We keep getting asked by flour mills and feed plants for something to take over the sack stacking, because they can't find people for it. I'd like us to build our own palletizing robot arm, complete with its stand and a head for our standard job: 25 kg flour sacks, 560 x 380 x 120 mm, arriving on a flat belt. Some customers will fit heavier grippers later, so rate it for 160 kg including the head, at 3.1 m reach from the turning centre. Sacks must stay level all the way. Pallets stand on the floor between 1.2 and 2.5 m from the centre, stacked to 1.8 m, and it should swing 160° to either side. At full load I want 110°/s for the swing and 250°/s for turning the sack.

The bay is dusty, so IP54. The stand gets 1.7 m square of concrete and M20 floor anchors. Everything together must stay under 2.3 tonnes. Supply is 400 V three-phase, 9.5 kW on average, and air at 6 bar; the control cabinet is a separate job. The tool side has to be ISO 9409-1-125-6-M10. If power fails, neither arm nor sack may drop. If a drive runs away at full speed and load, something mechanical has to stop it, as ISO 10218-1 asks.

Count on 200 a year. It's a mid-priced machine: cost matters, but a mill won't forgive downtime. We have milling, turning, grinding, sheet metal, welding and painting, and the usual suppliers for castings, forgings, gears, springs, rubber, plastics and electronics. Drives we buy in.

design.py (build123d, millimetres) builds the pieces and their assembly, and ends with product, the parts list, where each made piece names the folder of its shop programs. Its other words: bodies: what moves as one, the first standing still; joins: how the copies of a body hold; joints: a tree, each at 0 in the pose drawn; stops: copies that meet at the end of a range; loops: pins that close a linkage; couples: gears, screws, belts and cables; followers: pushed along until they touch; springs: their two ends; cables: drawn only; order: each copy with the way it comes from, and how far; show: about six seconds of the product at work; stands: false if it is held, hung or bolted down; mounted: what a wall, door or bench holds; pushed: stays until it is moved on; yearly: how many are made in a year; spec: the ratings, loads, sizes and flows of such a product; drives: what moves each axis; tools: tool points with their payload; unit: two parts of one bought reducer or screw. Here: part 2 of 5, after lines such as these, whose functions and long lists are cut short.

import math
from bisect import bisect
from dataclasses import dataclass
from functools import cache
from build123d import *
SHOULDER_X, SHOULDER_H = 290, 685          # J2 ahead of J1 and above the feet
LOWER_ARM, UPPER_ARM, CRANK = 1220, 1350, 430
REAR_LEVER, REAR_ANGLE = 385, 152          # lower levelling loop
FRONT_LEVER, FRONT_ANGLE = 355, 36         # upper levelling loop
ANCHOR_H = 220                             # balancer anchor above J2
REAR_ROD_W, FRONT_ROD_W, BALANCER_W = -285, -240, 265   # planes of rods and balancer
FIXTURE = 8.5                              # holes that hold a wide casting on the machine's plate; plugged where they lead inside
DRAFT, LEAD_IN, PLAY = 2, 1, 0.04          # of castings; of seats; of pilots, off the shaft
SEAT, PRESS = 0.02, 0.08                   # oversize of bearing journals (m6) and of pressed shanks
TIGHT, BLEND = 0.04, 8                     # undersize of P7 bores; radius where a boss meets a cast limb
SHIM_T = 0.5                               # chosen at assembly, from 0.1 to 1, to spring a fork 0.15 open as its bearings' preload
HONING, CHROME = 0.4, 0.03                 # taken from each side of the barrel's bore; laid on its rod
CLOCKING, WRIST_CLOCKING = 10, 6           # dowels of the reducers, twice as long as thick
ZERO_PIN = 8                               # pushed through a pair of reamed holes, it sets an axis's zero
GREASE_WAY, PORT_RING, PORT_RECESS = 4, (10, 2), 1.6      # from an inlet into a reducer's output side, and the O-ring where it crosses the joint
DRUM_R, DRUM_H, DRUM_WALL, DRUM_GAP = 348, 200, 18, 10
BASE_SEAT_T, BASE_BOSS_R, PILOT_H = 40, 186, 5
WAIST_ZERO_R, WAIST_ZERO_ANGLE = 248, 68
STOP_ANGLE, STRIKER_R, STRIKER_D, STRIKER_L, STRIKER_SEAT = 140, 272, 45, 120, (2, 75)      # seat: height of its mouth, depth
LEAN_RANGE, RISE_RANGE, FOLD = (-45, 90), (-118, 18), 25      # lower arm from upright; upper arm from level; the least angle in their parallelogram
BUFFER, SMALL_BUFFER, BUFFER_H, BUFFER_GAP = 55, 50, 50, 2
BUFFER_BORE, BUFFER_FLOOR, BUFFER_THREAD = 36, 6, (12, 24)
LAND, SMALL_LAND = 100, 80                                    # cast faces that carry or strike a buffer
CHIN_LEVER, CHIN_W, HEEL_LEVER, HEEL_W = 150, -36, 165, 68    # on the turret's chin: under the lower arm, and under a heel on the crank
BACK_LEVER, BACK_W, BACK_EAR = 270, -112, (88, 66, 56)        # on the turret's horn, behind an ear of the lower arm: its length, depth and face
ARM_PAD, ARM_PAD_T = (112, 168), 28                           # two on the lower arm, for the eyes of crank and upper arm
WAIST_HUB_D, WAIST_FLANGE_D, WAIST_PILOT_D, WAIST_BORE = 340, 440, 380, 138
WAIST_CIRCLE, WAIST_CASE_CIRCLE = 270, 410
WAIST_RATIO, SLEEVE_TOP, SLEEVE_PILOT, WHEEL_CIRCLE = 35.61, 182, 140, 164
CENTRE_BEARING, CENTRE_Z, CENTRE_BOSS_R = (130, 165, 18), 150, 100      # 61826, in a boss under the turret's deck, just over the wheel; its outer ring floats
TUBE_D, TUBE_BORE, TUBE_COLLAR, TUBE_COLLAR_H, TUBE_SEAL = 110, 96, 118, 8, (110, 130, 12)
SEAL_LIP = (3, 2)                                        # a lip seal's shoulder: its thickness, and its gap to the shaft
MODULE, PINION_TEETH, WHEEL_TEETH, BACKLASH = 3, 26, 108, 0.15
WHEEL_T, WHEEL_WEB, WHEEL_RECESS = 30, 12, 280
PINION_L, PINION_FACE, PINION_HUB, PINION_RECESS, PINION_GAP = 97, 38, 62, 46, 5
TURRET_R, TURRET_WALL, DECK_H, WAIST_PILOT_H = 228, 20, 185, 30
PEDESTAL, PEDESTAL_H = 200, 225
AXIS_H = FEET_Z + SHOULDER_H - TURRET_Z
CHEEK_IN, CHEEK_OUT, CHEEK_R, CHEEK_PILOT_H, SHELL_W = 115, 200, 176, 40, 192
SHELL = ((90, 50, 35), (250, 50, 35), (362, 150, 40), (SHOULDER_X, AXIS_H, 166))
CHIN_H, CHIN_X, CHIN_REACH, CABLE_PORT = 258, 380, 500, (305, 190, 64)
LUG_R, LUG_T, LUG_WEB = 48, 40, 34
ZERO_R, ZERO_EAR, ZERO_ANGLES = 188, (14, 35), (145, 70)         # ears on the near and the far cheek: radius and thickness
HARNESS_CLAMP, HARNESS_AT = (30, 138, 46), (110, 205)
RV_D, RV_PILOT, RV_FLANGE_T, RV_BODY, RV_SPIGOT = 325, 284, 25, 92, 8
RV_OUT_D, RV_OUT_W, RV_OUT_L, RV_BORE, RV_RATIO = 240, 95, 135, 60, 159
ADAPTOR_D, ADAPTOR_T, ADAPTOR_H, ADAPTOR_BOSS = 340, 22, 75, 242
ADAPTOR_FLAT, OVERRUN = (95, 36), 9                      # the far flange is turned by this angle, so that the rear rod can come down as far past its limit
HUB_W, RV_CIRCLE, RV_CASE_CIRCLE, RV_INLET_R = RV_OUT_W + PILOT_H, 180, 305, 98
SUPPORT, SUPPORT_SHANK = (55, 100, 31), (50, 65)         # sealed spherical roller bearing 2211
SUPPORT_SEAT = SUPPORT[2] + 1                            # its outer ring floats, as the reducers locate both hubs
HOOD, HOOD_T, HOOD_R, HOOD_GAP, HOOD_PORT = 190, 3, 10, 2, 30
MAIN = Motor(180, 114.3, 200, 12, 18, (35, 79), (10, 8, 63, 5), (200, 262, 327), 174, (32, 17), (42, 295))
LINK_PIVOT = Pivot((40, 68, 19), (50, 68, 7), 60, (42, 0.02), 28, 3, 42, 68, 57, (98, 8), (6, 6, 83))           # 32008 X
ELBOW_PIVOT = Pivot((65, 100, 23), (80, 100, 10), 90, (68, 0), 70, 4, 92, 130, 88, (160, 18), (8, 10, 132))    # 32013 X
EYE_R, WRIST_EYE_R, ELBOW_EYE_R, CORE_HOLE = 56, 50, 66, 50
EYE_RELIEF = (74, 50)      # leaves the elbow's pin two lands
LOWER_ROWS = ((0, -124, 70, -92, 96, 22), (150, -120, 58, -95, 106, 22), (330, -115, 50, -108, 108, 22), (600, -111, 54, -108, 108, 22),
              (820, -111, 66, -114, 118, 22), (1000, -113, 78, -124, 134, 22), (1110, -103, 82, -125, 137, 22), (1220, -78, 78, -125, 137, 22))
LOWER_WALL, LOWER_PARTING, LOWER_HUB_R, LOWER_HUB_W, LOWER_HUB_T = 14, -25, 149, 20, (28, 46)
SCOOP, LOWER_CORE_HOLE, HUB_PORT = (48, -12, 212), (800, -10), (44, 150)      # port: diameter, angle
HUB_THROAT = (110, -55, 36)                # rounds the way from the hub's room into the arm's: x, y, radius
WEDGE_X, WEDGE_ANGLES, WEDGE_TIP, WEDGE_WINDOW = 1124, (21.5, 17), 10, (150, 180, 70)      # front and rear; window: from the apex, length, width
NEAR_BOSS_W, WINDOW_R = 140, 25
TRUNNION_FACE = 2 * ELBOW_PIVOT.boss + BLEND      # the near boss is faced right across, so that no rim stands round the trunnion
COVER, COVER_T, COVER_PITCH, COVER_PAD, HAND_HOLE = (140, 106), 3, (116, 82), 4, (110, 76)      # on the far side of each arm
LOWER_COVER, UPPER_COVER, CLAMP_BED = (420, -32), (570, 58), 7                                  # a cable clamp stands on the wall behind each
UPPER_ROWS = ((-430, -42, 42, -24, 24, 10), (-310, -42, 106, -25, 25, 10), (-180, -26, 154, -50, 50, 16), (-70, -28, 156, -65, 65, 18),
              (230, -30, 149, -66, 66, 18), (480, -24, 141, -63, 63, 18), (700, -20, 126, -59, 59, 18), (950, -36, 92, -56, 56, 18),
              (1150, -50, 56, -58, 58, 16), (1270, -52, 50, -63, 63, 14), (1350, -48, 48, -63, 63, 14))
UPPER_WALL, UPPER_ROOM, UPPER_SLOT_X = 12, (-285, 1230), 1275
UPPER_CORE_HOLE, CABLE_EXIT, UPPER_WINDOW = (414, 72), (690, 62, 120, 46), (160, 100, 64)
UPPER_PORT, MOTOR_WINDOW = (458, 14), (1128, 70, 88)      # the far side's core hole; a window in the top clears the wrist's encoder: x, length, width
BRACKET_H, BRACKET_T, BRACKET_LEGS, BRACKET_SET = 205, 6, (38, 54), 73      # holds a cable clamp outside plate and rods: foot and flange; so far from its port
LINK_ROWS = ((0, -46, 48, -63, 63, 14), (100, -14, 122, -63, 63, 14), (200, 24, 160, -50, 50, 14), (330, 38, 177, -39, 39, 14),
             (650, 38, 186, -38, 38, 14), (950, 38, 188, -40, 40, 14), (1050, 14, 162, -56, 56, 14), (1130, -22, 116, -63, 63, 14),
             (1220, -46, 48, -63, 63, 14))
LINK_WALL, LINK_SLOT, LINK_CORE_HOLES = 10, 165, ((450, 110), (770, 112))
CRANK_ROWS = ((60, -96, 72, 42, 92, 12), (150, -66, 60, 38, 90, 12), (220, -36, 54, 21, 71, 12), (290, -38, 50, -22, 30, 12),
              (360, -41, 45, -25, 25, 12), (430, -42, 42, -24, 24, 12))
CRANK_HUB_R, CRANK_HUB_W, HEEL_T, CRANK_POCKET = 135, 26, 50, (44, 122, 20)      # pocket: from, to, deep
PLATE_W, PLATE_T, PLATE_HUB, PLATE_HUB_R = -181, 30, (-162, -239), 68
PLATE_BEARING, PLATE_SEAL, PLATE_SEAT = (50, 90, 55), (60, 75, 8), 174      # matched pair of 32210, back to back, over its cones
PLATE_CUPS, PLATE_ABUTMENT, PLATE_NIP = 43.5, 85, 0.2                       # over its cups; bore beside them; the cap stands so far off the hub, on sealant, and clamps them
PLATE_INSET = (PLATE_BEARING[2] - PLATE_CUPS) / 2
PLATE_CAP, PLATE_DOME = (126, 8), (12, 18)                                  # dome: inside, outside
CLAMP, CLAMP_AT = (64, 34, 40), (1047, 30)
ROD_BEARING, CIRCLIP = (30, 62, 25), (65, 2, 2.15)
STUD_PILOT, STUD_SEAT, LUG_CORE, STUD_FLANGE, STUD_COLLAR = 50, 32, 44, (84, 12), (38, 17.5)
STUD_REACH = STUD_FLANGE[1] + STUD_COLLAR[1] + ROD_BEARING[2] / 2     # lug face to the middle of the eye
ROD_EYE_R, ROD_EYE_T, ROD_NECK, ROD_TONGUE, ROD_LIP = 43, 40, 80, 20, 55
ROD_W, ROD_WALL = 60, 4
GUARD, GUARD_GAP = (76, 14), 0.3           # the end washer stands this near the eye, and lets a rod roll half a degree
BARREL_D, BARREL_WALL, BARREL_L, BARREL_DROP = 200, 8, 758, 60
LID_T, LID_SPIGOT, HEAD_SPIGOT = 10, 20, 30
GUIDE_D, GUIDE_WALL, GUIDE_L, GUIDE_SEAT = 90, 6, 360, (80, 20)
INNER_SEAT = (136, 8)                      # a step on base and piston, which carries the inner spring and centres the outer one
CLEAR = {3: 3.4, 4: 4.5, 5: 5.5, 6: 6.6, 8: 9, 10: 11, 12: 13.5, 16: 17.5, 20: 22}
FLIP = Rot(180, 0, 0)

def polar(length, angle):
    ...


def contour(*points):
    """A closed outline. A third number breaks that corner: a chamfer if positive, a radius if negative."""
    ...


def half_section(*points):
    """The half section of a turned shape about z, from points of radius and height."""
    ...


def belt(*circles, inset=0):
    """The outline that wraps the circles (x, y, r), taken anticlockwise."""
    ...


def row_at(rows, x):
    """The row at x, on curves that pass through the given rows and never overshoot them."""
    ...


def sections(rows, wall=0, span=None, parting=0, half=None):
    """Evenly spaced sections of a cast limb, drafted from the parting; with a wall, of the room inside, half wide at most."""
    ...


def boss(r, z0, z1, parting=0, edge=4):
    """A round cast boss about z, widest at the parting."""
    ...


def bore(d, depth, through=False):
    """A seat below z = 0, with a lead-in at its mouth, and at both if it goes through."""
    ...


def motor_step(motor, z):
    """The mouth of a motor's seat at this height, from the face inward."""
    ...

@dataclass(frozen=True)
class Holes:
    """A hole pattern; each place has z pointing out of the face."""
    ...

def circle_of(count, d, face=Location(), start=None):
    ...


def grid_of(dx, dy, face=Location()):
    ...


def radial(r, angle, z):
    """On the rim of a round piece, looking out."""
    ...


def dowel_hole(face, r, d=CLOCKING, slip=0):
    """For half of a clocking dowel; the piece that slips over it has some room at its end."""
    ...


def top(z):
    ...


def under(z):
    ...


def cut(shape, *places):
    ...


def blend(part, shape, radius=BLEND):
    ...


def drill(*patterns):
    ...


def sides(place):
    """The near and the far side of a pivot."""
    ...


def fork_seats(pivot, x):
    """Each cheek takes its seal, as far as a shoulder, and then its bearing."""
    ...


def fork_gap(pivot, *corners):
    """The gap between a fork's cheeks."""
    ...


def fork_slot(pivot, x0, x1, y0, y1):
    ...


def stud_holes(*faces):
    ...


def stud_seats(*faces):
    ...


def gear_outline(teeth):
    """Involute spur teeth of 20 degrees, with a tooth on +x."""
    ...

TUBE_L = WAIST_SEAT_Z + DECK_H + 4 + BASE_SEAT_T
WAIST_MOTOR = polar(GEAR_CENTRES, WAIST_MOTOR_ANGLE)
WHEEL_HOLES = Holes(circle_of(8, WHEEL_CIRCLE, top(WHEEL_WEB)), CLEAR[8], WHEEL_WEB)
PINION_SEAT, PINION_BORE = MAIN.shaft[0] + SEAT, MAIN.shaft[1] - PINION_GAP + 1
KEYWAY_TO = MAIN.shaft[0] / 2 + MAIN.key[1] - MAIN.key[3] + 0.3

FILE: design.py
def make_cable_tube():
    r, collar, z = TUBE_D / 2 - PLAY, TUBE_COLLAR / 2, BASE_SEAT_T
    with BuildPart() as p:
        revolve(half_section((TUBE_BORE / 2, 0, 2), (r, 0, LEAD_IN), (r, z - TUBE_COLLAR_H), (collar, z - TUBE_COLLAR_H), (collar, z), (r, z),
                             (r, TUBE_L, 2), (TUBE_BORE / 2, TUBE_L, 2)), Axis.Z)
    return p.part


@cache
def wheel_blank():
    tip = MODULE * (WHEEL_TEETH + 2) / 2
    with BuildPart() as p:
        revolve(half_section((SLEEVE_PILOT / 2, 0, LEAD_IN), (tip, 0), (tip, WHEEL_T), (WHEEL_RECESS / 2, WHEEL_T, LEAD_IN),
                             (WHEEL_RECESS / 2, WHEEL_WEB, -2), (SLEEVE_PILOT / 2, WHEEL_WEB, LEAD_IN)), Axis.Z)
    return p.part


def make_centre_wheel():
    with BuildPart() as p:
        extrude(gear_outline(WHEEL_TEETH), WHEEL_T, dir=(0, 0, 1))
        cut(bore(SLEEVE_PILOT, WHEEL_WEB, True), top(WHEEL_WEB))
        revolve(half_section((0, WHEEL_WEB), (WHEEL_RECESS / 2, WHEEL_WEB, -2), (WHEEL_RECESS / 2, WHEEL_T - LEAD_IN),
                             (WHEEL_RECESS / 2 + LEAD_IN, WHEEL_T), (0, WHEEL_T)), Axis.Z, mode=Mode.SUBTRACT)
        drill(WHEEL_HOLES)
    return p.part


@cache
def pinion_blank():
    """z = 0 at the hub's end; the teeth are at the far end."""
    tip, r, step = MODULE * (PINION_TEETH + 2) / 2, PINION_SEAT / 2, PINION_L - PINION_FACE
    with BuildPart() as p:
        revolve(half_section((r, 0, LEAD_IN), (PINION_HUB / 2, 0, LEAD_IN), (PINION_HUB / 2, step, -2), (tip, step), (tip, PINION_L),
                             (PINION_RECESS / 2, PINION_L, LEAD_IN), (PINION_RECESS / 2, PINION_BORE), (r, PINION_BORE)), Axis.Z)
    return p.part


def make_pinion():
    with BuildPart() as p:
        add(pinion_blank())
        with BuildSketch(Plane.XY.offset(PINION_L - PINION_FACE)):
            Circle(MODULE * PINION_TEETH)
            add(gear_outline(PINION_TEETH), mode=Mode.SUBTRACT)
        extrude(amount=PINION_FACE, mode=Mode.SUBTRACT)
        Box(KEYWAY_TO, MAIN.key[0], PINION_L, align=(Align.MIN, Align.CENTER, Align.MIN), mode=Mode.SUBTRACT)
    return p.part


SIDE_VIEW = Plane.XZ.location      # x ahead, y up, z to the near side
AXIS_AT = Vector(SHOULDER_X, AXIS_H)
CHEEKS = [SIDE_VIEW * Pos(AXIS_AT) * turn * top(CHEEK_OUT) for turn in (Location(), Rot(0, 0, -OVERRUN) * Rot(0, 180, 0))]
LUG_AT, ANCHOR_AT = AXIS_AT + polar(REAR_LEVER, REAR_ANGLE), AXIS_AT + Vector(0, ANCHOR_H)
TURRET_LUGS = [SIDE_VIEW * Pos(ANCHOR_AT) * top(BALANCER_W - STUD_REACH), SIDE_VIEW * Pos(LUG_AT) * under(REAR_ROD_W + STUD_REACH)]
PEDESTAL_FACE = Pos(WAIST_MOTOR) * top(PEDESTAL_H)
TURRET_HOLES = Holes(circle_of(24, WAIST_CASE_CIRCLE, FLIP), 12, 26, "tapped")
CHEEK_HOLES = Holes([p for cheek in CHEEKS for p in circle_of(24, RV_CASE_CIRCLE, cheek)], 12, 26, "tapped")
PEDESTAL_HOLES = Holes(circle_of(4, MAIN.circle, PEDESTAL_FACE), MAIN.screw, 26, "tapped")
TURRET_STUD_HOLES = stud_holes(*TURRET_LUGS)
DECK_PORTS = Holes([Pos(polar(150, a)) * top(DECK_H - 3) for a in (150, 205)], 8, TURRET_WALL + 2, "tapped through")     # grease outlet and vent
PEDESTAL_DRAINS = Holes([Pos(WAIST_MOTOR) * Pos(x, -66, 107) * Rot(135, 0, 0) for x in (-30, 30)], 8, 34, "tapped through")      # of the pinion's pocket
TURRET_FIXTURE = Holes([side * top(SHELL_W) for at in ((130, 250), (272, 105), (345, 245)) for side in sides(SIDE_VIEW * Pos(*at))], FIXTURE, TURRET_WALL + 4)
TROUGH_DRAINS = Holes([Pos(245, y) * FLIP for y in (-60, 60)], FIXTURE, TURRET_WALL + 24)
BACK_LIMIT = SIDE_VIEW * Pos(AXIS_AT) * Rot(0, 0, 90 - LEAN_RANGE[0])
HORN_FACE = BACK_LIMIT * Pos(BACK_LEVER, BACK_EAR[2] + BUFFER_H, BACK_W) * Rot(90, 0, 0)      # the ear's draft leaves the gap
EYE_BUFFER = Pos(0, -LINK_PIVOT.boss - BUFFER_GAP - BUFFER_H) * Rot(-90, 0, 0)                # a buffer's seat, from the pin that comes down on it
DECK_PAD = SIDE_VIEW * Pos(AXIS_AT - polar(CRANK, RISE_RANGE[1])) * EYE_BUFFER
CHIN_SEATS = [Pos(SHOULDER_X + lever, -w, CHIN_H) for lever, w in ((CHIN_LEVER, CHIN_W), (HEEL_LEVER, HEEL_W))]
BUFFER_HOLES = Holes([*CHIN_SEATS, HORN_FACE], *BUFFER_THREAD, "tapped")
DECK_BUFFER_HOLE = Holes([DECK_PAD], BUFFER_THREAD[0], TURRET_WALL + 8, "tapped through")
STRIKER_AT = polar(STRIKER_R, STOP_ANGLE - 180)
STRIKER_HOLE = Holes([Pos(STRIKER_AT) * under(STRIKER_SEAT[0])], STRIKER_D, STRIKER_SEAT[1], "reamed")
STRIKER_VENT = Holes([Pos(STRIKER_AT) * Pos(0, 15) * under(sum(STRIKER_SEAT))], FIXTURE, TURRET_WALL)      # a drift here drives the striker out
TURRET_DOWEL = dowel_hole(FLIP, WAIST_CASE_CIRCLE / 2)
CHEEK_DOWELS = Holes([cheek * Pos(RV_CASE_CIRCLE / 2, 0) for cheek in CHEEKS], CLOCKING, CLOCKING, "dowel")
WAIST_ZERO_AT = polar(WAIST_ZERO_R, WAIST_ZERO_ANGLE)
ZERO_EARS = [SIDE_VIEW * Pos(AXIS_AT) * Rot(0, 0, angle) * Pos(ZERO_R, 0) * face for angle, face in zip(ZERO_ANGLES, (top(CHEEK_IN), under(-CHEEK_IN)))]
TURRET_ZEROS = Holes([Pos(WAIST_ZERO_AT) * top(ZERO_EAR[1] + 4), *(ear * top(ZERO_EAR[1]) for ear in ZERO_EARS)], ZERO_PIN, ZERO_EAR[1], "reamed")
HARNESS_PAD = Pos(HARNESS_AT[0], 0, HARNESS_AT[1])
HARNESS_HOLES = Holes([HARNESS_PAD * Pos(0, side * (HARNESS_CLAMP[1] / 2 - 8)) for side in (1, -1)], 6, 14, "tapped")
TUBE_SEAL_Z = DECK_H - SEAL_LIP[0]

STUB, TURRET_STUB = (40, 20, 16), Pos(SHOULDER_X, SHELL_W - LUG_WEB / 2, AXIS_H + CHEEK_R + 2)      # of the foot on which the sole is machined


def lug_web(at, root):
    return belt((*tuple(AXIS_AT)[:2], root), (at.X, at.Y, LUG_R - 6))


@cache
def turret_parts():
    """The turret's bodies as the pattern has them: the shell with its chin, the drum with the striker's boss, and the pedestal."""
    with BuildPart() as shell:
        extrude(Plane.XZ * belt(*SHELL), SHELL_W, dir=(0, -1, 0), taper=DRAFT)
        fillet(shell.edges().group_by(Axis.Y)[0], 20)
        chin = Face(contour((CHIN_X, CHIN_H - 125), (CHIN_REACH, CHIN_H - 20, -20), (CHIN_REACH, CHIN_H + 10), (CHIN_X, CHIN_H + 10)))
        extrude(Plane.XZ * chin, CHEEK_IN - 3, dir=(0, -1, 0), taper=DRAFT)
        mirror(about=Plane.XZ)
    with BuildPart() as drum:
        with BuildSketch(Plane.XZ):
            with Locations((STRIKER_AT.X, 0)):
                RectangleRounded(2 * STRIKER_D + 6, sum(STRIKER_SEAT) + 14, 8, align=(Align.CENTER, Align.MIN))
        extrude(amount=STRIKER_D - STRIKER_AT.Y, taper=DRAFT / 2)
        fillet(drum.edges().group_by(Axis.Y)[0], 3)
        with Locations((STRIKER_AT.X, STRIKER_AT.Y + STRIKER_D, SHELL[1][1] - SHELL[1][2] + TURRET_WALL)):
            Box(TURRET_R, TURRET_R, DECK_H, align=(Align.CENTER, Align.MIN, Align.MIN), mode=Mode.SUBTRACT)
        revolve(half_section((0, 0), (TURRET_R, 0), (TURRET_R, 66, -10), (TURRET_R - 6, 76, -10), (TURRET_R - 6, DECK_H - 8, -28),
                             (TUBE_SEAL[1] / 2 + 12, DECK_H), (0, DECK_H)), Axis.Z)
        with Locations(*HARNESS_HOLES.places):
            add(boss(HARNESS_CLAMP[0] / 2 - 2, DECK_H - HARNESS_AT[1] - 10, 0, -DECK_H, 2))
        with Locations(DECK_PAD):
            add(boss(LAND / 2 + 4, -TURRET_WALL, 0, -DECK_H, 2))
        with BuildSketch(Plane.XZ.offset(40 - TURRET_R)):
            with Locations((WAIST_ZERO_AT.X, ZERO_EAR[1] / 2 + 5)):
                RectangleRounded(2 * ZERO_EAR[0] + 4, ZERO_EAR[1], 5)
        extrude(amount=TURRET_R - 40 - WAIST_ZERO_AT.Y - ZERO_EAR[0], taper=DRAFT)
    with BuildPart() as pedestal:
        with BuildSketch(Plane.XZ.offset(-WAIST_MOTOR.Y - PEDESTAL / 2 + 4)):
            with Locations((WAIST_MOTOR.X, 70)):
                Rectangle(PEDESTAL, PEDESTAL_H - 60, align=(Align.CENTER, Align.MIN))
        extrude(amount=PEDESTAL - 8, taper=DRAFT)
        chamfer(pedestal.edges().group_by(Axis.Y)[0].sort_by(Axis.Z)[0], 62)
        fillet(pedestal.edges().filter_by(lambda e: abs((e % 0.5).Z) > 0.5 and e.center().Y < WAIST_MOTOR.Y), 20)
    return shell.part, drum.part, pedestal.part


@cache
def turret_chamber():
    """The grease chamber over the waist reducer, with the pinion's pocket."""
    pilot, inside, roof = WAIST_PILOT_D / 2 - 3, TURRET_R - 6 - TURRET_WALL, DECK_H - TURRET_WALL
    wide, neck = PEDESTAL / 2 - TURRET_WALL - 2, MAIN.pilot / 2 - 4
    with BuildPart() as p:
        revolve(half_section((0, -DRUM_GAP), (pilot, -DRUM_GAP), (pilot, WAIST_PILOT_H - 2), (pilot + 6, WAIST_PILOT_H - 2), (pilot + 6, 50), (inside, 75),
                             (inside, roof - 4, -26), (CENTRE_BOSS_R + 2, roof, -6), (CENTRE_BOSS_R, CENTRE_Z, -3), (0, CENTRE_Z)), Axis.Z)
        with Locations(Pos(WAIST_MOTOR)):
            add(Solid.revolve(half_section((0, 112), (45, 112, -10), (wide, 145, -10), (wide, PEDESTAL_H - 38, -8), (neck, PEDESTAL_H - 30, -4),
                                           (neck, PEDESTAL_H + 30), (0, PEDESTAL_H + 30)), 360, Axis.Z))
    return p.part


@cache
def turret_trough():
    """The room between the cheeks."""
    with BuildPart() as p:
        extrude(Plane.XZ * belt(*SHELL, inset=TURRET_WALL + 3), SHELL_W - TURRET_WALL, both=True)
        fillet(p.edges().filter_by(Plane.XZ), 8)
        extrude(Plane.XZ * Face(contour((CHIN_X, CHIN_H - 32, -6), (2 * CHIN_X, CHIN_H - 90), (2 * CHIN_X, CHIN_H + 1), (CHIN_X, CHIN_H + 1))),
                SHELL_W, both=True, mode=Mode.SUBTRACT)
        extrude(Plane.XZ * Face(contour((0, DECK_H - 30), (CHIN_X - 20, DECK_H - 30), (CHIN_X - 20, CHIN_H), (2 * CHIN_X, CHIN_H), (2 * CHIN_X, 2 * AXIS_H),
                                        (0, 2 * AXIS_H))), CHEEK_IN, both=True)
    return p.part


@cache
def turret_bosses():
    """The rings that carry the shoulder reducers, with their ears; the lugs of balancer and rear rod; the horn of the rear buffer, with its rib."""
    r, horn = SMALL_LAND / 2 + 3, SHELL_W - LUG_WEB + 6 + BACK_W
    with BuildPart() as p:
        with Locations(*CHEEKS):
            add(boss(CHEEK_R - 4, CHEEK_IN - CHEEK_OUT, 0, -CHEEK_OUT, 3))
        for at, way, root, lug in ((ANCHOR_AT, 1, 150, TURRET_LUGS[0]), (LUG_AT, -1, 160, TURRET_LUGS[1])):
            extrude(Plane.XZ.offset(way * (SHELL_W + 2 - LUG_WEB)) * lug_web(at, root), LUG_WEB, dir=(0, -way, 0), taper=DRAFT)
            with Locations(lug):
                add(boss(LUG_R, SHELL_W - LUG_WEB + 6 - abs(lug.position.Y), 0, -CHEEK_OUT, 2))
        for ear in ZERO_EARS:
            extrude(ear * belt((-2 * ZERO_EAR[0], 0, ZERO_EAR[0] + 8), (0, 0, ZERO_EAR[0])), ZERO_EAR[1], dir=ear.z_axis.direction, taper=DRAFT)
        extrude(HORN_FACE * Plane.YZ.location * Face(contour((r, 0, -3), (-horn, 0), (-horn, -BUFFER_H), (0, -BUFFER_H + 4, -20), (r, -BUFFER_H / 2, -6))), r, both=True)
        with Locations(HORN_FACE * Pos(0, -horn, -2)):
            Box(BACK_LEVER - CHEEK_R / 2, horn - 6, BUFFER_H - 8, align=(Align.MAX, Align.MIN, Align.MAX))
        with Locations(TURRET_STUB):
            Box(*STUB, align=(Align.CENTER, Align.MAX, Align.MAX))
    return p.part


@cache
def turret_ways():
    """The cored openings of the cheeks: reducer seats and cable ports."""
    seat, inside = RV_PILOT / 2, CHEEK_IN - CHEEK_OUT - 1
    with BuildPart() as p:
        with Locations(*CHEEKS):
            add(Solid.revolve(half_section((0, 35), (seat - 4, 35), (seat - 3, 2 - CHEEK_PILOT_H), (seat + 3, 2 - CHEEK_PILOT_H), (seat + 3, inside), (0, inside)), 360, Axis.Z))
        with Locations(*sides(SIDE_VIEW * Pos(*CABLE_PORT[:2]))):
            add(boss(CABLE_PORT[2] / 2 + 1, SHELL_W - TURRET_WALL - 5, SHELL_W + 25, edge=2))
    return p.part


def make_turret():
    shell, drum, pedestal = turret_parts()
    with BuildPart() as p:
        add(shell)
        cut(turret_trough())
        add([turret_bosses(), drum, pedestal])
        cut([turret_chamber(), turret_ways()])
        cut(Solid.make_box(PEDESTAL + 8, PEDESTAL, 30), PEDESTAL_FACE * Pos(-PEDESTAL / 2 - 4, -PEDESTAL / 2))
        cut(Solid.revolve(half_section((0, 0), *motor_step(MAIN, 0), (MAIN.pilot / 2, -10), (0, -10)), 360, Axis.Z), PEDESTAL_FACE)
        cut(bore(WAIST_PILOT_D, WAIST_PILOT_H), FLIP)
        cut(bore(CENTRE_BEARING[1] + PLAY / 2, CENTRE_BEARING[2] + 1), under(CENTRE_Z))
        cut(Solid.make_cylinder(TUBE_SEAL[1] / 2, TURRET_WALL), under(TUBE_SEAL_Z))
        cut(Solid.make_cylinder(TUBE_D / 2 + SEAL_LIP[1], TURRET_WALL), under(DECK_H))
        cut(bore(RV_PILOT, CHEEK_PILOT_H), *CHEEKS)
        stud_seats(*TURRET_LUGS)
        drill(TURRET_HOLES, CHEEK_HOLES, PEDESTAL_HOLES, TURRET_STUD_HOLES, DECK_PORTS, BUFFER_HOLES, DECK_BUFFER_HOLE, TROUGH_DRAINS, TURRET_FIXTURE,
              TURRET_DOWEL, CHEEK_DOWELS, TURRET_ZEROS, STRIKER_HOLE, STRIKER_VENT, HARNESS_HOLES, PEDESTAL_DRAINS)
    return p.part


# ================================================================ shoulder

ADAPTOR_HOLES = Holes(circle_of(24, RV_CASE_CIRCLE, top(ADAPTOR_T)), CLEAR[12], ADAPTOR_T)
ADAPTOR_MOTOR_HOLES = Holes(circle_of(4, MAIN.circle, top(ADAPTOR_H)), MAIN.screw, 26, "tapped")
ADAPTOR_PORTS = Holes(circle_of(2, 264, top(ADAPTOR_T), 90), 8, ADAPTOR_T - RV_SPIGOT - 2, "tapped through")     # grease outlets, high and low
HOOD_PORTS = [Holes([Pos(side * MAIN.plug_at[0], -HOOD / 2, MAIN.plug_at[1]) * Rot(90, 0, 0)], d + 6, HOOD_T) for side, d in zip((1, -1), MAIN.plugs)]
HOOD_VENTS = Holes([top(z) * wall for wall in (Pos(0, -HOOD / 2) * Rot(90, 0, 0), Pos(-HOOD / 2, 55) * Rot(0, -90, 0)) for z in (50, 100, 150, 200)],
                   HOOD_PORT, HOOD_T)     # air comes in below and leaves high up at the side
LID_PITCH = 96


@cache
def adaptor_blank():
    floor = RV_SPIGOT + 2
    with BuildPart() as p:
        revolve(half_section((RV_PILOT / 2, 0, LEAD_IN), (ADAPTOR_D / 2, 0, LEAD_IN), (ADAPTOR_D / 2, ADAPTOR_T, 2), (ADAPTOR_BOSS / 2, ADAPTOR_T, -3),
                             (ADAPTOR_BOSS / 2 - 2, ADAPTOR_H, 2), *motor_step(MAIN, ADAPTOR_H), (MAIN.pilot / 2, ADAPTOR_H - 22),
                             (ADAPTOR_BOSS / 2 - 16, floor), (RV_PILOT / 2, floor)), Axis.Z)
    return p.part


def make_motor_flange():
    with BuildPart() as p:
        add(adaptor_blank())
        with Locations((0, *ADAPTOR_FLAT)):
            Box(ADAPTOR_BOSS, ADAPTOR_BOSS, ADAPTOR_H, align=(Align.CENTER, Align.MIN, Align.MIN), mode=Mode.SUBTRACT)
        drill(ADAPTOR_HOLES, ADAPTOR_MOTOR_HOLES, ADAPTOR_PORTS)
    return p.part


def make_motor_hood():
    with BuildPart() as p:
        with BuildSketch(Plane.XY.offset(HOOD_GAP)):
            RectangleRounded(HOOD, HOOD, HOOD_R)
            RectangleRounded(HOOD - 2 * HOOD_T, HOOD - 2 * HOOD_T, HOOD_R - HOOD_T, mode=Mode.SUBTRACT)
        extrude(amount=MAIN.ends[2] - HOOD_GAP)
        drill(*HOOD_PORTS, HOOD_VENTS)
    return p.part


def make_hood_lid():
    with BuildPart() as p:
        with BuildSketch():
            RectangleRounded(HOOD, HOOD, HOOD_R)
            with GridLocations(LID_PITCH, LID_PITCH, 2, 2):
                Circle(CLEAR[5] / 2, mode=Mode.SUBTRACT)
        extrude(amount=HOOD_T)
    return p.part


def buffer_blank(d):
    with BuildPart() as p:
        revolve(half_section((0, 0), (d / 2, 0, LEAD_IN), (d / 2, BUFFER_H, LEAD_IN), (BUFFER_BORE / 2, BUFFER_H, LEAD_IN), (BUFFER_BORE / 2, BUFFER_FLOOR),
                             (0, BUFFER_FLOOR)), Axis.Z)
    return p.part


def make_buffer(d):
    """z = 0 on its seat. The wall bulges as it crushes; the screw's head lies below the end of the stroke"""
    with BuildPart() as p:
        add(buffer_blank(d))
        drill(Holes([top(BUFFER_FLOOR)], CLEAR[BUFFER_THREAD[0]], BUFFER_FLOOR))
    return p.part


def make_support_pin():
    """z = 0 on the crank's face; the shank points to +z. Through it the crank's reducer shares the tilt that the balancer puts on the lower arm's."""
    shank, seat, gap = SUPPORT_SHANK[0] / 2 + PRESS / 2, SUPPORT[0] / 2 + SEAT / 2, CRANK_HUB_W - LOWER_HUB_W
    with BuildPart() as p:
        revolve(half_section((0, -gap - SUPPORT[2]), (seat, -gap - SUPPORT[2], LEAD_IN), (seat, -gap), (seat + 4, -gap), (seat + 4, 0), (shank, 0),
                             (shank, SUPPORT_SHANK[1], LEAD_IN), (0, SUPPORT_SHANK[1])), Axis.Z)
    return p.part


# ================================================================ links

LOWER_HUB_HOLES = Holes(circle_of(12, RV_CIRCLE, under(-RV_OUT_W)), 16, 26, "tapped")
ARM_PADS = [Rot(0, 0, FOLD) * Pos(CRANK, 0) * EYE_BUFFER, Pos(LOWER_ARM, 0) * Rot(0, 0, -FOLD) * Pos(-CRANK, 0) * EYE_BUFFER]

LOWER_BUFFER_HOLES = Holes(ARM_PADS, BUFFER_THREAD[0], ARM_PAD_T, "tapped through")
SLING_HOLES = Holes([Pos(x, row_at(LOWER_ROWS, x)[1], LOWER_PARTING) * Rot(90, 0, 0) for x in (310, 830)], 12, LOWER_WALL + 2, "tapped through")      # for eye bolts
ARM_PORTS = [Pos(*at) * under(row_at(rows, at[0])[3]) for rows, at in ((LOWER_ROWS, LOWER_CORE_HOLE), (UPPER_ROWS, UPPER_PORT))]
SPARE_HOLES = Holes([Pos(x, -68, row_at(LOWER_ROWS, x)[4]) for x in (465, 750)], 12, LOWER_WALL + 1, "tapped through", sink=(24, 1))      # for the user's hose carriers; dark screws close them
HUB_FLOOR, HUB_ROOF = LOWER_HUB_T[1] - HUB_W, LOWER_HUB_W - LOWER_HUB_T[0]
HUB_MOUTH = radial(LOWER_HUB_R, HUB_PORT[1], (HUB_FLOOR + HUB_ROOF) / 2)
WEDGE_MOUTH = Pos(WEDGE_X, 0) * Rot(0, 0, WEDGE_ANGLES[0]) * Pos(-WEDGE_WINDOW[0], 0) * Rot(90, 0, 0)
UPPER_MOUTH = Pos(UPPER_WINDOW[0], row_at(UPPER_ROWS, UPPER_WINDOW[0])[1]) * Rot(90, 0, 0)
# Set to zero, the lower arm stands upright and the crank points at its ear.
LOWER_ZERO_AT = polar(ZERO_R, ZERO_ANGLES[1] - 90)
LOWER_ZERO = Holes([Pos(LOWER_ZERO_AT) * under(row_at(LOWER_ROWS, LOWER_ZERO_AT.X)[3] - 1)], ZERO_PIN, LOWER_WALL + 2, "reamed")
CRANK_ZERO = Holes([Pos(ZERO_R, 0) * top(RV_OUT_W)], ZERO_PIN, 2 * ZERO_PIN, "dowel")
CRANK_HOLES = Holes(circle_of(12, RV_CIRCLE, top(RV_OUT_W)), 16, 26, "tapped")
UPPER_PLUGS = [Pos(*UPPER_CORE_HOLE) * top(row_at(UPPER_ROWS, UPPER_CORE_HOLE[0])[4])]
CLAMP_PAD = Pos(*CLAMP_AT, row_at(UPPER_ROWS, CLAMP_AT[0])[4] + 4) * Rot(0, 0, 80)
LINK_PLUGS = [Pos(*at) * under(row_at(LINK_ROWS, at[0])[3]) for at in LINK_CORE_HOLES]


def fixture_holes(rows, depth, *spots):
    return Holes([Pos(x, y) * face for x, y in spots for face in (top(row_at(rows, x)[4] + 2), under(row_at(rows, x)[3] - 2))], FIXTURE, depth)


LOWER_FIXTURE = fixture_holes(LOWER_ROWS, 68, (330, -75), (330, 15), (1070, -65), (1070, 35))
UPPER_FIXTURE = fixture_holes(UPPER_ROWS, 30, (-345, 30), (-110, 95), (110, 95), (1190, 5))
LINK_FIXTURE = fixture_holes(LINK_ROWS, 38, (100, 30), (130, 95), (1090, 95), (1120, 30))
CRANK_FIXTURE = Holes([Pos(0, -HEEL_LEVER, HEEL_W + HEEL_T / 2), *(Pos(x, 4, row_at(CRANK_ROWS, x)[4] + 3) for x in (290, 350))], FIXTURE, 62)


def clamp_holes(pad):
    return Holes([pad * Pos(x, 0) for x in (-25, 25)], 6, 10, "tapped")


def hub_holes(floor, rim):
    """A hub's dowel, and the grease way from a nipple in its rim to its reducer; floor has z toward the reducer."""
    deep = 20
    return (dowel_hole(floor, RV_CIRCLE / 2), Holes([floor * radial(rim, -90, -deep)], 8, 10, "tapped", way=rim - RV_INLET_R + GREASE_WAY / 2),
            Holes([floor * Pos(0, -RV_INLET_R)], GREASE_WAY, deep - 2))


LOWER_DOWEL, LOWER_INLET, LOWER_WAY = hub_holes(under(-RV_OUT_W), LOWER_HUB_R - 1.5)
CRANK_FLOOR = top(RV_OUT_W) * Rot(0, 0, -90)
CRANK_DOWEL, CRANK_INLET, CRANK_WAY = hub_holes(CRANK_FLOOR, CRANK_HUB_R - 1.5)


def cover_face(rows, at):
    return Pos(*at) * under(row_at(rows, at[0])[3] - COVER_PAD)


def inner_pad(rows, wall, at):
    return Pos(*at) * under(row_at(rows, at[0])[4] - wall - CLAMP_BED) * Rot(0, 0, 90)


COVER_FACES = [cover_face(LOWER_ROWS, LOWER_COVER), cover_face(UPPER_ROWS, UPPER_COVER)]
INNER_PADS = [inner_pad(LOWER_ROWS, LOWER_WALL, LOWER_COVER), inner_pad(UPPER_ROWS, UPPER_WALL, UPPER_COVER)]
BRACKET_PADS = [cover_face(LOWER_ROWS, (LOWER_CORE_HOLE[0] + BRACKET_SET, LOWER_CORE_HOLE[1])),
                cover_face(UPPER_ROWS, (UPPER_PORT[0] - BRACKET_SET, UPPER_PORT[1])) * Rot(0, 0, 180)]
BRACKET_TOP = Pos(BRACKET_LEGS[1] - CLAMP[1] / 2, 0, BRACKET_H) * Rot(0, 0, 90)
BRACKET_SPOTS = [Pos(12 - BRACKET_LEGS[0], y) for y in (-20, 20)]
BRACKET_CLAMP_HOLES = Holes(clamp_holes(BRACKET_TOP).places, 6, BRACKET_T, "tapped through")


def cover_holes(face):
    return Holes(grid_of(*COVER_PITCH, face), 6, 10, "tapped")


def bracket_holes(face):
    return Holes([face * p for p in BRACKET_SPOTS], 6, 22, "tapped through")


def far_pads(k):
    """For the cover and the cable bracket of the lower (0) or the upper arm (1)."""
    with BuildPart() as pads:
        for face, size in ((COVER_FACES[k], (*COVER, 20)), (BRACKET_PADS[k] * Pos(-BRACKET_LEGS[0] / 2, 0), (BRACKET_LEGS[0] + 4, CLAMP[0], 6))):
            with BuildSketch(Plane(face)):
                RectangleRounded(*size)
            extrude(amount=-3 * COVER_PAD, taper=-DRAFT)
    return pads.part


def hand_hole(face, pad, wall):
    """In a room: the opening under a cover, and the clamp's bed across from it."""
    with BuildSketch(Plane(face).offset(25)) as opening:
        RectangleRounded(*HAND_HOLE, 20)
    extrude(opening.sketch, -25 - COVER_PAD - wall - 5)
    cut(boss(CLAMP[0] / 2 + 4, -2 * CLAMP_BED, 0, -2 * CLAMP_BED, 2), pad)


def make_arm_cover():
    with BuildPart() as p:
        with BuildSketch():
            RectangleRounded(*COVER, 20)
            with GridLocations(*COVER_PITCH, 2, 2):
                Circle(CLEAR[6] / 2, mode=Mode.SUBTRACT)
        extrude(amount=COVER_T)
    return p.part


def make_cable_bracket():
    """z = 0 under its foot; its flange points to +x, toward the elbow."""
    (foot, flange), t = BRACKET_LEGS, BRACKET_T
    with BuildPart() as p:
        extrude(half_section((-foot, 0), (t, 0, -2 * t), (t, BRACKET_H - t, -t), (flange, BRACKET_H - t), (flange, BRACKET_H), (0, BRACKET_H, -2 * t), (0, t, -t), (-foot, t)),
                CLAMP[0] / 2, both=True)
        drill(Holes([spot * top(t) for spot in BRACKET_SPOTS], CLEAR[6], t), BRACKET_CLAMP_HOLES)
    return p.part


def wedge(inset=0):
    """The apex of the lower arm's wedge and the roots of its front and its rear."""
    front, rear = WEDGE_ANGLES
    apex = Vector(WEDGE_X, 0) - polar(inset / math.sin(math.radians(front + rear) / 2), (front - rear) / 2)
    return [(p.X, p.Y) for p in (apex, apex - polar(WEDGE_X, front), apex - polar(WEDGE_X, -rear))]


def core_hole(wall):
    """Where a core print passed the wall; it is bored for a cup plug or a grommet."""
    return Solid.make_cylinder(CORE_HOLE / 2, wall + 8, Plane.XY.offset(-wall - 4))


@cache
def lower_skin():
    with BuildPart() as p:
        loft(sections(LOWER_ROWS, parting=LOWER_PARTING))
        with Locations(SCOOP[:2]):
            add(mirror(boss(SCOOP[2] + 4, -LOWER_ARM / 8, 4 - LOWER_HUB_W, -LOWER_ARM, 14), Plane.XY, mode=Mode.PRIVATE), mode=Mode.SUBTRACT)
        add(boss(LOWER_HUB_R, -HUB_W, LOWER_HUB_W, LOWER_PARTING))
        blend(p, Pos(LOWER_ARM, 0) * Rot(0, 0, 180) * boss(ELBOW_PIVOT.boss, -ELBOW_PIVOT.fork, NEAR_BOSS_W, LOWER_PARTING, 3))
        add(far_pads(0))
        with BuildSketch(Plane.XY.offset(LOWER_PARTING)):
            with Locations((BACK_LEVER, BACK_EAR[2])):
                RectangleRounded(*BACK_EAR[:2], 8, align=(Align.CENTER, Align.MAX))
        extrude(amount=BACK_W - SMALL_LAND / 2 + 2 - LOWER_PARTING, taper=DRAFT)
        for seat in ARM_PADS:
            with BuildSketch(Plane(seat)):
                RectangleRounded(*ARM_PAD, 12)
            extrude(amount=-2.5 * ARM_PAD_T)
        cut(Solid.make_cylinder(LAND / 2 + 4, BUFFER_H), *ARM_PADS)
    return p.part


@cache
def lower_room():
    apex, front, rear = wedge(LOWER_WALL)
    with BuildPart() as p:
        loft(sections(LOWER_ROWS, LOWER_WALL, (LOWER_HUB_R - 30, apex[0]), LOWER_PARTING, half=ELBOW_PIVOT.fork - 30))
        extrude(Face(contour((*apex, -WEDGE_TIP), front, rear)), ELBOW_PIVOT.fork, both=True, mode=Mode.INTERSECT)
        with Locations(SCOOP[:2]):
            add(mirror(boss(SCOOP[2] + 4 + LOWER_WALL, -LOWER_ARM / 8, -2 - HUB_ROOF, -LOWER_ARM, 22), Plane.XY, mode=Mode.PRIVATE), mode=Mode.SUBTRACT)
        add(boss(LOWER_HUB_R - LOWER_WALL - 2, HUB_FLOOR, HUB_ROOF, LOWER_PARTING, 10))
        with Locations(HUB_THROAT[:2]):
            add(boss(HUB_THROAT[2], HUB_FLOOR + 1, HUB_ROOF - 1, LOWER_PARTING, 6))
        cut(boss(SUPPORT[1] / 2 + 12, LOWER_HUB_W - SUPPORT_SEAT - 5, LOWER_HUB_W, LOWER_HUB_W, 3))
        with BuildSketch(Plane(HUB_MOUTH).offset(25)):
            Circle(HUB_PORT[0] / 2)
        extrude(amount=-25 - 2 * LOWER_WALL)
        with BuildSketch(Plane(WEDGE_MOUTH).offset(5)):
            RectangleRounded(*WEDGE_WINDOW[1:], WINDOW_R)
        extrude(amount=-LOWER_WALL - 10)
        hand_hole(COVER_FACES[0], INNER_PADS[0], LOWER_WALL)
        with Locations(*ARM_PADS):
            Box(ARM_PAD[0] - 2 * LOWER_WALL, ARM_PAD[1] - 2 * LOWER_WALL, 3 * ARM_PAD_T, align=(Align.CENTER, Align.CENTER, Align.MAX))
            Box(*ARM_PAD, ARM_PAD_T, align=(Align.CENTER, Align.CENTER, Align.MAX), mode=Mode.SUBTRACT)
        with Locations((CHIN_LEVER, row_at(LOWER_ROWS, CHIN_LEVER)[1])):
            Box(LAND + 40, 2 * ARM_PAD_T, 2 * HUB_W, mode=Mode.SUBTRACT)
        roots = [Vector(WEDGE_X, 0) - polar(420, angle) for angle in (WEDGE_ANGLES[0], -WEDGE_ANGLES[1])]
        add(fork_gap(ELBOW_PIVOT, (WEDGE_X, 0, -WEDGE_TIP), (roots[0].X, roots[0].Y, -10), (LOWER_ARM + 130, roots[0].Y, -20),
                     (LOWER_ARM + 130, roots[1].Y, -20), (roots[1].X, roots[1].Y, -10)))
    return p.part


def make_lower_arm():
    with BuildPart() as p:
        add(lower_skin())
        cut(lower_room())
        cut(bore(RV_OUT_D, PILOT_H), under(-HUB_W))
        cut(bore(SUPPORT[1] + PLAY / 2, SUPPORT_SEAT), top(LOWER_HUB_W))
        cut(Solid.make_cylinder(SUPPORT[1] / 2 - 6, SUPPORT_SEAT + 10), under(LOWER_HUB_W))
        cut(Solid.make_cylinder(TRUNNION_FACE / 2, NEAR_BOSS_W), Pos(LOWER_ARM, 0, ELBOW_PIVOT.fork))
        cut(core_hole(LOWER_WALL), ARM_PORTS[0])
        fork_seats(ELBOW_PIVOT, LOWER_ARM)
        drill(LOWER_HUB_HOLES, LOWER_BUFFER_HOLES, LOWER_FIXTURE, LOWER_DOWEL, LOWER_INLET, LOWER_WAY, LOWER_ZERO, SLING_HOLES,
              SPARE_HOLES, cover_holes(COVER_FACES[0]), clamp_holes(INNER_PADS[0]), bracket_holes(BRACKET_PADS[0]))
    return p.part


@cache
def crank_skin():
    with BuildPart() as p:
        loft(sections(CRANK_ROWS))
        blend(p, boss(CRANK_HUB_R, CRANK_HUB_W, HUB_W))
        blend(p, Pos(CRANK, 0) * boss(EYE_R, -LINK_PIVOT.eye, LINK_PIVOT.eye))
        with Locations(*CRANK_ZERO.places):
            add(boss(ZERO_EAR[0], -ZERO_EAR[1], 0, -ZERO_EAR[1], 2))
        sole, toe = CHIN_H + BUFFER_H + BUFFER_GAP / 2 - AXIS_H, HEEL_LEVER + SMALL_LAND / 2
        heel = Face(contour((0, 0), (0, sole), (toe, sole, -8), (toe, sole + 35, -20), (CRANK_HUB_R - 30, 60)))
        extrude(top(HEEL_W - HEEL_T / 2) * Rot(0, 0, 180 - RISE_RANGE[0]) * heel, HEEL_T, dir=(0, 0, 1), taper=DRAFT)
        inner, outer, deep = CRANK_POCKET
        revolve(half_section((inner - 1, CRANK_HUB_W - 1), (outer + 1, CRANK_HUB_W - 1), (outer, CRANK_HUB_W + deep, -6), (inner, CRANK_HUB_W + deep, -6)),
                Axis.Z, mode=Mode.SUBTRACT)
    return p.part


def pin_seat(pivot, x):
    cut(bore(pivot.shank[0] - TIGHT, 2 * pivot.eye, True), Pos(x, 0, pivot.eye))


def make_crank():
    with BuildPart() as p:
        add(crank_skin())
        cut(bore(RV_OUT_D, PILOT_H), top(HUB_W))
        cut(bore(SUPPORT_SHANK[0], HUB_W - CRANK_HUB_W), under(CRANK_HUB_W))
        pin_seat(LINK_PIVOT, CRANK)
        drill(CRANK_HOLES, CRANK_DOWEL, CRANK_INLET, CRANK_WAY, CRANK_ZERO, CRANK_FIXTURE)
    return p.part


@cache
def upper_skin():
    with BuildPart() as p:
        loft(sections(UPPER_ROWS))
        blend(p, boss(ELBOW_EYE_R, -ELBOW_PIVOT.eye, ELBOW_PIVOT.eye))
        blend(p, Pos(-CRANK, 0) * boss(EYE_R, -LINK_PIVOT.eye, LINK_PIVOT.eye))
        blend(p, Pos(UPPER_ARM, 0) * Rot(0, 0, 180) * boss(LINK_PIVOT.boss, -LINK_PIVOT.fork, LINK_PIVOT.fork, edge=3))
        blend(p, CLAMP_PAD * boss(CLAMP[0] / 2 + 4, -12, 0, -12, 2), BLEND / 2)
        add(far_pads(1))
    return p.part


@cache
def upper_room():
    with BuildPart() as p:
        loft(sections(UPPER_ROWS, UPPER_WALL, UPPER_ROOM))
        cut(Solid.make_cylinder(ELBOW_EYE_R - 6, 2 * ELBOW_PIVOT.eye), top(-ELBOW_PIVOT.eye))
        with BuildSketch():
            with Locations(Pos(*CABLE_EXIT[:2]) * Rot(0, 0, -5)):
                SlotOverall(*CABLE_EXIT[2:])
        extrude(amount=ELBOW_PIVOT.eye)
        with BuildSketch(Plane(UPPER_MOUTH).offset(20)):
            RectangleRounded(*UPPER_WINDOW[1:], WINDOW_R)
        extrude(amount=-70)
        with BuildSketch(Plane.XZ):
            with Locations((MOTOR_WINDOW[0], 0)):
                RectangleRounded(*MOTOR_WINDOW[1:], 12)
        extrude(amount=-row_at(UPPER_ROWS, MOTOR_WINDOW[0])[2] - 30)
        hand_hole(COVER_FACES[1], INNER_PADS[1], UPPER_WALL)
        with BuildSketch(Plane.YZ.offset(UPPER_ROOM[1] - 10)):
            RectangleRounded(56, 40, 12)
        extrude(amount=UPPER_SLOT_X - UPPER_ROOM[1] + 20)
        add(fork_slot(LINK_PIVOT, UPPER_SLOT_X, UPPER_ARM + 100, -100, 100))
    return p.part


def eye_relief():
    r, half = EYE_RELIEF[0] / 2, EYE_RELIEF[1] / 2
    return Solid.revolve(half_section((0, -half), (r - 8, -half), (r, 8 - half), (r, half - 8), (r - 8, half), (0, half)), 360, Axis.Z)


def make_upper_arm():
    with BuildPart() as p:
        add(upper_skin())
        cut(upper_room())
        cut(core_hole(UPPER_WALL), *UPPER_PLUGS, ARM_PORTS[1])
        pin_seat(ELBOW_PIVOT, 0)
        cut(eye_relief())
        pin_seat(LINK_PIVOT, -CRANK)
        fork_seats(LINK_PIVOT, UPPER_ARM)
        drill(clamp_holes(CLAMP_PAD), UPPER_FIXTURE, cover_holes(COVER_FACES[1]), clamp_holes(INNER_PADS[1]), bracket_holes(BRACKET_PADS[1]))
    return p.part


@cache
def link_skin():
    with BuildPart() as p:
        loft(sections(LINK_ROWS))
        blend(p, [Pos(x, 0) * boss(LINK_PIVOT.boss, -LINK_PIVOT.fork, LINK_PIVOT.fork, edge=3) for x in (0, LOWER_ARM)])
    return p.part


@cache
def link_room():
    with BuildPart() as p:
        loft(sections(LINK_ROWS, LINK_WALL + 2, (LINK_SLOT - 30, LOWER_ARM - LINK_SLOT + 30), half=LINK_PIVOT.eye - 2))
        add(fork_slot(LINK_PIVOT, -100, LINK_SLOT, -100, 200))
        add(fork_slot(LINK_PIVOT, LOWER_ARM - LINK_SLOT, LOWER_ARM + 100, -100, 200))
    return p.part


def make_rear_link():
    with BuildPart() as p:
        add(link_skin())
        cut(link_room())
        cut(core_hole(LINK_WALL + 2), *LINK_PLUGS)
        fork_seats(LINK_PIVOT, 0)
        fork_seats(LINK_PIVOT, LOWER_ARM)
        drill(LINK_FIXTURE)
    return p.part


PLATE_LUGS = [Pos(polar(REAR_LEVER, REAR_ANGLE)) * under(REAR_ROD_W + STUD_REACH), Pos(polar(FRONT_LEVER, FRONT_ANGLE)) * under(FRONT_ROD_W + STUD_REACH)]
PLATE_CAP_HOLES = Holes(circle_of(6, 108, under(PLATE_HUB[1])), 6, 14, "tapped")
PLATE_STUD_HOLES = stud_holes(*PLATE_LUGS)
PLATE_FIXTURE = Holes([Pos(*at) * under(PLATE_W - PLATE_T / 2) for at in ((-250, 120), (-250, 190), (0, 200), (205, 195))], FIXTURE, PLATE_T)
PLATE_LUG_BACK, PLATE_SEAL_W = FRONT_ROD_W + STUD_REACH + LUG_T, PLATE_HUB[0] - SEAL_LIP[0]
PLATE_BORE = -PLATE_HUB[1] - PLATE_SEAT - PLATE_INSET


@cache
def plate_skin():
    rear, front = (lug.position for lug in PLATE_LUGS)
    with BuildPart() as web:
        with BuildSketch(Plane.XY.offset(PLATE_W)):
            add(belt((0, 0, PLATE_HUB_R - 6), (front.X, front.Y, LUG_R - 6), (rear.X, rear.Y, LUG_R - 6)))
            add(belt((0, 112, 22), (135, 156, 16), (-150, 150, 14)), mode=Mode.SUBTRACT)
        extrude(amount=PLATE_T / 2, taper=DRAFT + 1)
        fillet(web.edges().group_by(Axis.Z)[-1], 5)
        mirror(about=Plane.XY.offset(PLATE_W))
    with BuildPart() as p:
        add(web.part)
        add(boss(PLATE_HUB_R, *PLATE_HUB[::-1], PLATE_W, 2))
        for lug in (rear, front):
            with Locations((lug.X, lug.Y)):
                add(boss(LUG_R, lug.Z, PLATE_LUG_BACK, PLATE_W, 2))
    return p.part


def make_elbow_plate():
    with BuildPart() as p:
        add(plate_skin())
        cut(bore(PLATE_BEARING[1], PLATE_BORE), under(PLATE_HUB[1]))
        cut(Solid.make_cylinder(PLATE_ABUTMENT / 2, PLATE_BORE + PLATE_INSET), top(PLATE_HUB[1]))
        cut(Solid.make_cylinder(PLATE_SEAL[1] / 2, PLATE_SEAL_W - PLATE_HUB[1]), top(PLATE_HUB[1]))
        cut(Solid.make_cylinder(PLATE_SEAL[0] / 2 + SEAL_LIP[1], PLATE_HUB[0] - PLATE_HUB[1]), top(PLATE_HUB[1]))
        stud_seats(*PLATE_LUGS)
        drill(PLATE_CAP_HOLES, PLATE_STUD_HOLES, PLATE_FIXTURE)
    return p.part


# ================================================================ pins, caps and studs

def draw_hole(pivot, side):
    return Holes([sides(Location())[side] * top(pivot.seat + pivot.bearing[2] - 0.5)], 16, 28, "tapped")


def make_pin(pivot):
    """Its journals pass freely through the eye. A bolt in one end draws it in as far as its collar, with 80 kN at most; a bolt in the other draws it out."""
    r, shank, collar = pivot.bearing[0] / 2 + SEAT * 0.75, sum(pivot.shank) / 2, pivot.seal[0] / 2
    end = pivot.seat + pivot.bearing[2] - 0.5
    with BuildPart() as p:
        revolve(half_section((0, -end), (r, -end, LEAD_IN), (r, 0.5 - pivot.eye), (shank, 3.5 - pivot.eye), (shank, pivot.eye), (collar, pivot.eye),
                             (collar, pivot.seat, LEAD_IN), (r, pivot.seat), (r, end, LEAD_IN), (0, end)), Axis.Z)
        drill(draw_hole(pivot, 0), draw_hole(pivot, 1))
    return p.part


def make_spacer(pivot):
    """Sets the far bearing off the eye, as the pin's collar does the near one; a lip seal runs on each."""
    inside, outside, length = pivot.bearing[0] / 2 + 0.1, pivot.seal[0] / 2, pivot.seat - pivot.eye
    with BuildPart() as p:
        revolve(half_section((inside, 0, 0.5), (outside, 0, 0.5), (outside, length, LEAD_IN), (inside, length, 0.5)), Axis.Z)
    return p.part


def cap_pattern(pivot):
    count, thread, circle = pivot.screws
    return Holes(circle_of(count, circle, top(pivot.cap[1])), CLEAR[thread], pivot.cap[1])


def pivot_cap_points(pivot):
    """A bearing cap from the middle of its recess to its rim; z = 0 on the boss."""
    r, inside, (d, t) = pivot.bearing[1] / 2 - TIGHT - PLAY / 2, pivot.abutment / 2, pivot.cap
    spigot = pivot.fork - pivot.seat - pivot.bearing[2] - SHIM_T
    return [(0, 6 - spigot), (inside, 6 - spigot), (inside, -spigot), (r, -spigot, LEAD_IN), (r, 0), (d / 2, 0, 0.5), (d / 2, t, LEAD_IN)]


def make_link_cap():
    with BuildPart() as p:
        revolve(half_section(*pivot_cap_points(LINK_PIVOT), (0, LINK_PIVOT.cap[1])), Axis.Z)
        drill(cap_pattern(LINK_PIVOT))
    return p.part


def end_hole(z):
    return Holes([top(z)], 10, 24, "tapped")


BAL_SHOULDER = BALANCER_W - ROD_BEARING[2] / 2 - ELBOW_PIVOT.fork
BAL_TRUNNION_END, PLATE_TRUNNION_END = BAL_SHOULDER + ROD_BEARING[2] - 0.5, PLATE_SEAT - ELBOW_PIVOT.fork + PLATE_BEARING[2] - 0.5


def make_balancer_trunnion():
    seat, collar, t = ROD_BEARING[0] / 2 + SEAT / 2, STUD_COLLAR[0] / 2, ELBOW_PIVOT.cap[1]
    with BuildPart() as p:
        revolve(half_section(*pivot_cap_points(ELBOW_PIVOT), (42, t, -6), (31, BAL_SHOULDER - 16, -3), (collar, BAL_SHOULDER - 13, -2), (collar, BAL_SHOULDER),
                             (seat, BAL_SHOULDER), (seat, BAL_TRUNNION_END, LEAD_IN), (0, BAL_TRUNNION_END)), Axis.Z)
        drill(cap_pattern(ELBOW_PIVOT), end_hole(BAL_TRUNNION_END))
    return p.part


def make_plate_trunnion():
    seat, track, shoulder = PLATE_BEARING[0] / 2 + SEAT / 2, PLATE_SEAL[0] / 2, PLATE_SEAT - ELBOW_PIVOT.fork
    with BuildPart() as p:
        revolve(half_section(*pivot_cap_points(ELBOW_PIVOT), (track, ELBOW_PIVOT.cap[1], -5), (track, shoulder, LEAD_IN), (seat, shoulder),
                             (seat, PLATE_TRUNNION_END, LEAD_IN), (0, PLATE_TRUNNION_END)), Axis.Z)
        drill(cap_pattern(ELBOW_PIVOT), end_hole(PLATE_TRUNNION_END))
    return p.part


PLATE_CAP_PATTERN = Holes(circle_of(6, 108, top(PLATE_CAP[1])), CLEAR[6], PLATE_CAP[1])
PLATE_SPIGOT = PLATE_BORE - PLATE_CUPS + PLATE_NIP


def make_plate_cap():
    r, inside, (room, crown) = PLATE_BEARING[1] / 2 - PLAY / 2, PLATE_ABUTMENT / 2, PLATE_DOME
    with BuildPart() as p:
        revolve(half_section((0, room), (inside - 4, room), (inside - 4, 0), (inside, -4), (inside, -PLATE_SPIGOT), (r, -PLATE_SPIGOT, 0.5), (r, 0), (PLATE_CAP[0] / 2, 0, 0.5),
                             (PLATE_CAP[0] / 2, PLATE_CAP[1], LEAD_IN), (r, PLATE_CAP[1]), (r - 3, crown), (0, crown)), Axis.Z)
        drill(PLATE_CAP_PATTERN)
    return p.part


STUD_SHOULDER = STUD_FLANGE[1] + STUD_COLLAR[1]
STUD_END = STUD_SHOULDER + ROD_BEARING[2] - 0.5
STUD_PATTERN = Holes(stud_holes(top(STUD_FLANGE[1])).places, CLEAR[8], STUD_FLANGE[1])
WASHER_T, PLATE_WASHER_D, PINION_WASHER_D = 10, 62, 44       # each shaft ends short of its washer, which so clamps the ring or hub


def make_stud():
    pilot, seat, collar = STUD_PILOT / 2 - PLAY / 2, ROD_BEARING[0] / 2 + SEAT / 2, STUD_COLLAR[0] / 2
    with BuildPart() as p:
        revolve(half_section((0, 2 - STUD_SEAT), (pilot, 2 - STUD_SEAT, LEAD_IN), (pilot, 0), (STUD_FLANGE[0] / 2, 0, 0.5), (STUD_FLANGE[0] / 2, STUD_FLANGE[1], LEAD_IN),
                             (collar, STUD_FLANGE[1], -4), (collar, STUD_SHOULDER), (seat, STUD_SHOULDER), (seat, STUD_END, LEAD_IN), (0, STUD_END)), Axis.Z)
        drill(STUD_PATTERN, end_hole(STUD_END))
    return p.part


def make_end_washer():
    """Clamps a rod's bearing, shields it from dust, and keeps the rod from rolling."""
    step, (d, t) = (ROD_EYE_T - ROD_BEARING[2]) / 2 + GUARD_GAP, GUARD
    with BuildPart() as p:
        revolve(half_section((CLEAR[10] / 2, 0), (STUD_COLLAR[0] / 2, 0, 0.5), (STUD_COLLAR[0] / 2, step), (d / 2, step, 0.5), (d / 2, t, 2), (CLEAR[10] / 2, t)), Axis.Z)
    return p.part


def make_washer(d, screw=10):
    with BuildPart() as p:
        revolve(half_section((CLEAR[screw] / 2, 0), (d / 2, 0, 0.5), (d / 2, WASHER_T, 0.5), (CLEAR[screw] / 2, WASHER_T)), Axis.Z)
    return p.part


# ================================================================ levelling rods and balancer

def eye_seat():
    """The seat of a rod bearing about z = 0, open to +z, with its circlip groove."""
    half = ROD_BEARING[2] / 2
    cut(bore(ROD_BEARING[1] - TIGHT / 2, ROD_EYE_T / 2 + half), top(ROD_EYE_T / 2))
    cut(Solid.make_cylinder(ROD_LIP / 2, ROD_EYE_T), top(-ROD_EYE_T / 2))
    cut(Solid.make_cylinder(CIRCLIP[0] / 2, CIRCLIP[2]), top(half))


def eye_outline(r, neck, width):
    """A round eye that tapers to a square neck at x = neck."""
    corner = Vector(neck, width / 2)
    touch = polar(r, math.degrees(math.atan2(corner.Y, corner.X) + math.acos(r / corner.length)))
    below = lambda v: Vector(v.X, -v.Y)
    return Face(Wire([Edge.make_line(below(corner), corner), Edge.make_line(corner, touch), Edge.make_three_point_arc(touch, (-r, 0), below(touch)),
                      Edge.make_line(below(touch), below(corner))]))


TONGUE_W, TONGUE_T = ROD_W - 2 * ROD_WALL - 0.6, ROD_EYE_T - 2 * ROD_WALL - 0.6


def tongue_end():
    with BuildSketch(Plane.YZ.offset(ROD_NECK + ROD_TONGUE)) as end:
        RectangleRounded(TONGUE_W, TONGUE_T, ROD_WALL + 0.5)
    return end.sketch


def make_rod_eye():
    """The tongue fills the tube; both seats of a rod are bored after welding, to its length."""
    with BuildPart() as p:
        extrude(eye_outline(ROD_EYE_R, ROD_NECK, ROD_W), ROD_EYE_T / 2, both=True)
        extrude(tongue_end(), -ROD_TONGUE)
        eye_seat()
    return p.part


def rod_vent(centres):
    return Holes([Pos(centres / 2, -ROD_W / 2) * Rot(90, 0, 0)], 4, ROD_WALL)     # lets the air out in welding


def make_rod_tube(centres):
    with BuildPart() as p:
        with BuildSketch(Plane.YZ.offset(ROD_NECK)):
            RectangleRounded(ROD_W, ROD_EYE_T, 2 * ROD_WALL)
            RectangleRounded(ROD_W - 2 * ROD_WALL, ROD_EYE_T - 2 * ROD_WALL, ROD_WALL, mode=Mode.SUBTRACT)
        extrude(amount=centres - 2 * ROD_NECK)
        drill(rod_vent(centres))
    return p.part


BARREL_BORE = BARREL_D - 2 * BARREL_WALL + 2 * HONING
SPIGOT_R, INNER_Z = BARREL_BORE / 2 - 0.1, LID_SPIGOT + INNER_SEAT[1]
GUIDE_Z = INNER_Z + GUIDE_SEAT[1]
SINK_D, SINK_DROP = 17.92, 0.5      # head of an M8 screw, ISO 10642


def head_screws(r, z):
    return [radial(r, 15 + 30 * k, z) for k in range(12)]


BARREL_HOLES = Holes(head_screws(BARREL_D / 2, BARREL_L - HEAD_SPIGOT / 2), CLEAR[8], BARREL_WALL + 1, sink=(SINK_D + 2 * SINK_DROP,))
HEAD_HOLES = Holes(head_screws(SPIGOT_R, -HEAD_SPIGOT / 2), 8, 15, "tapped")
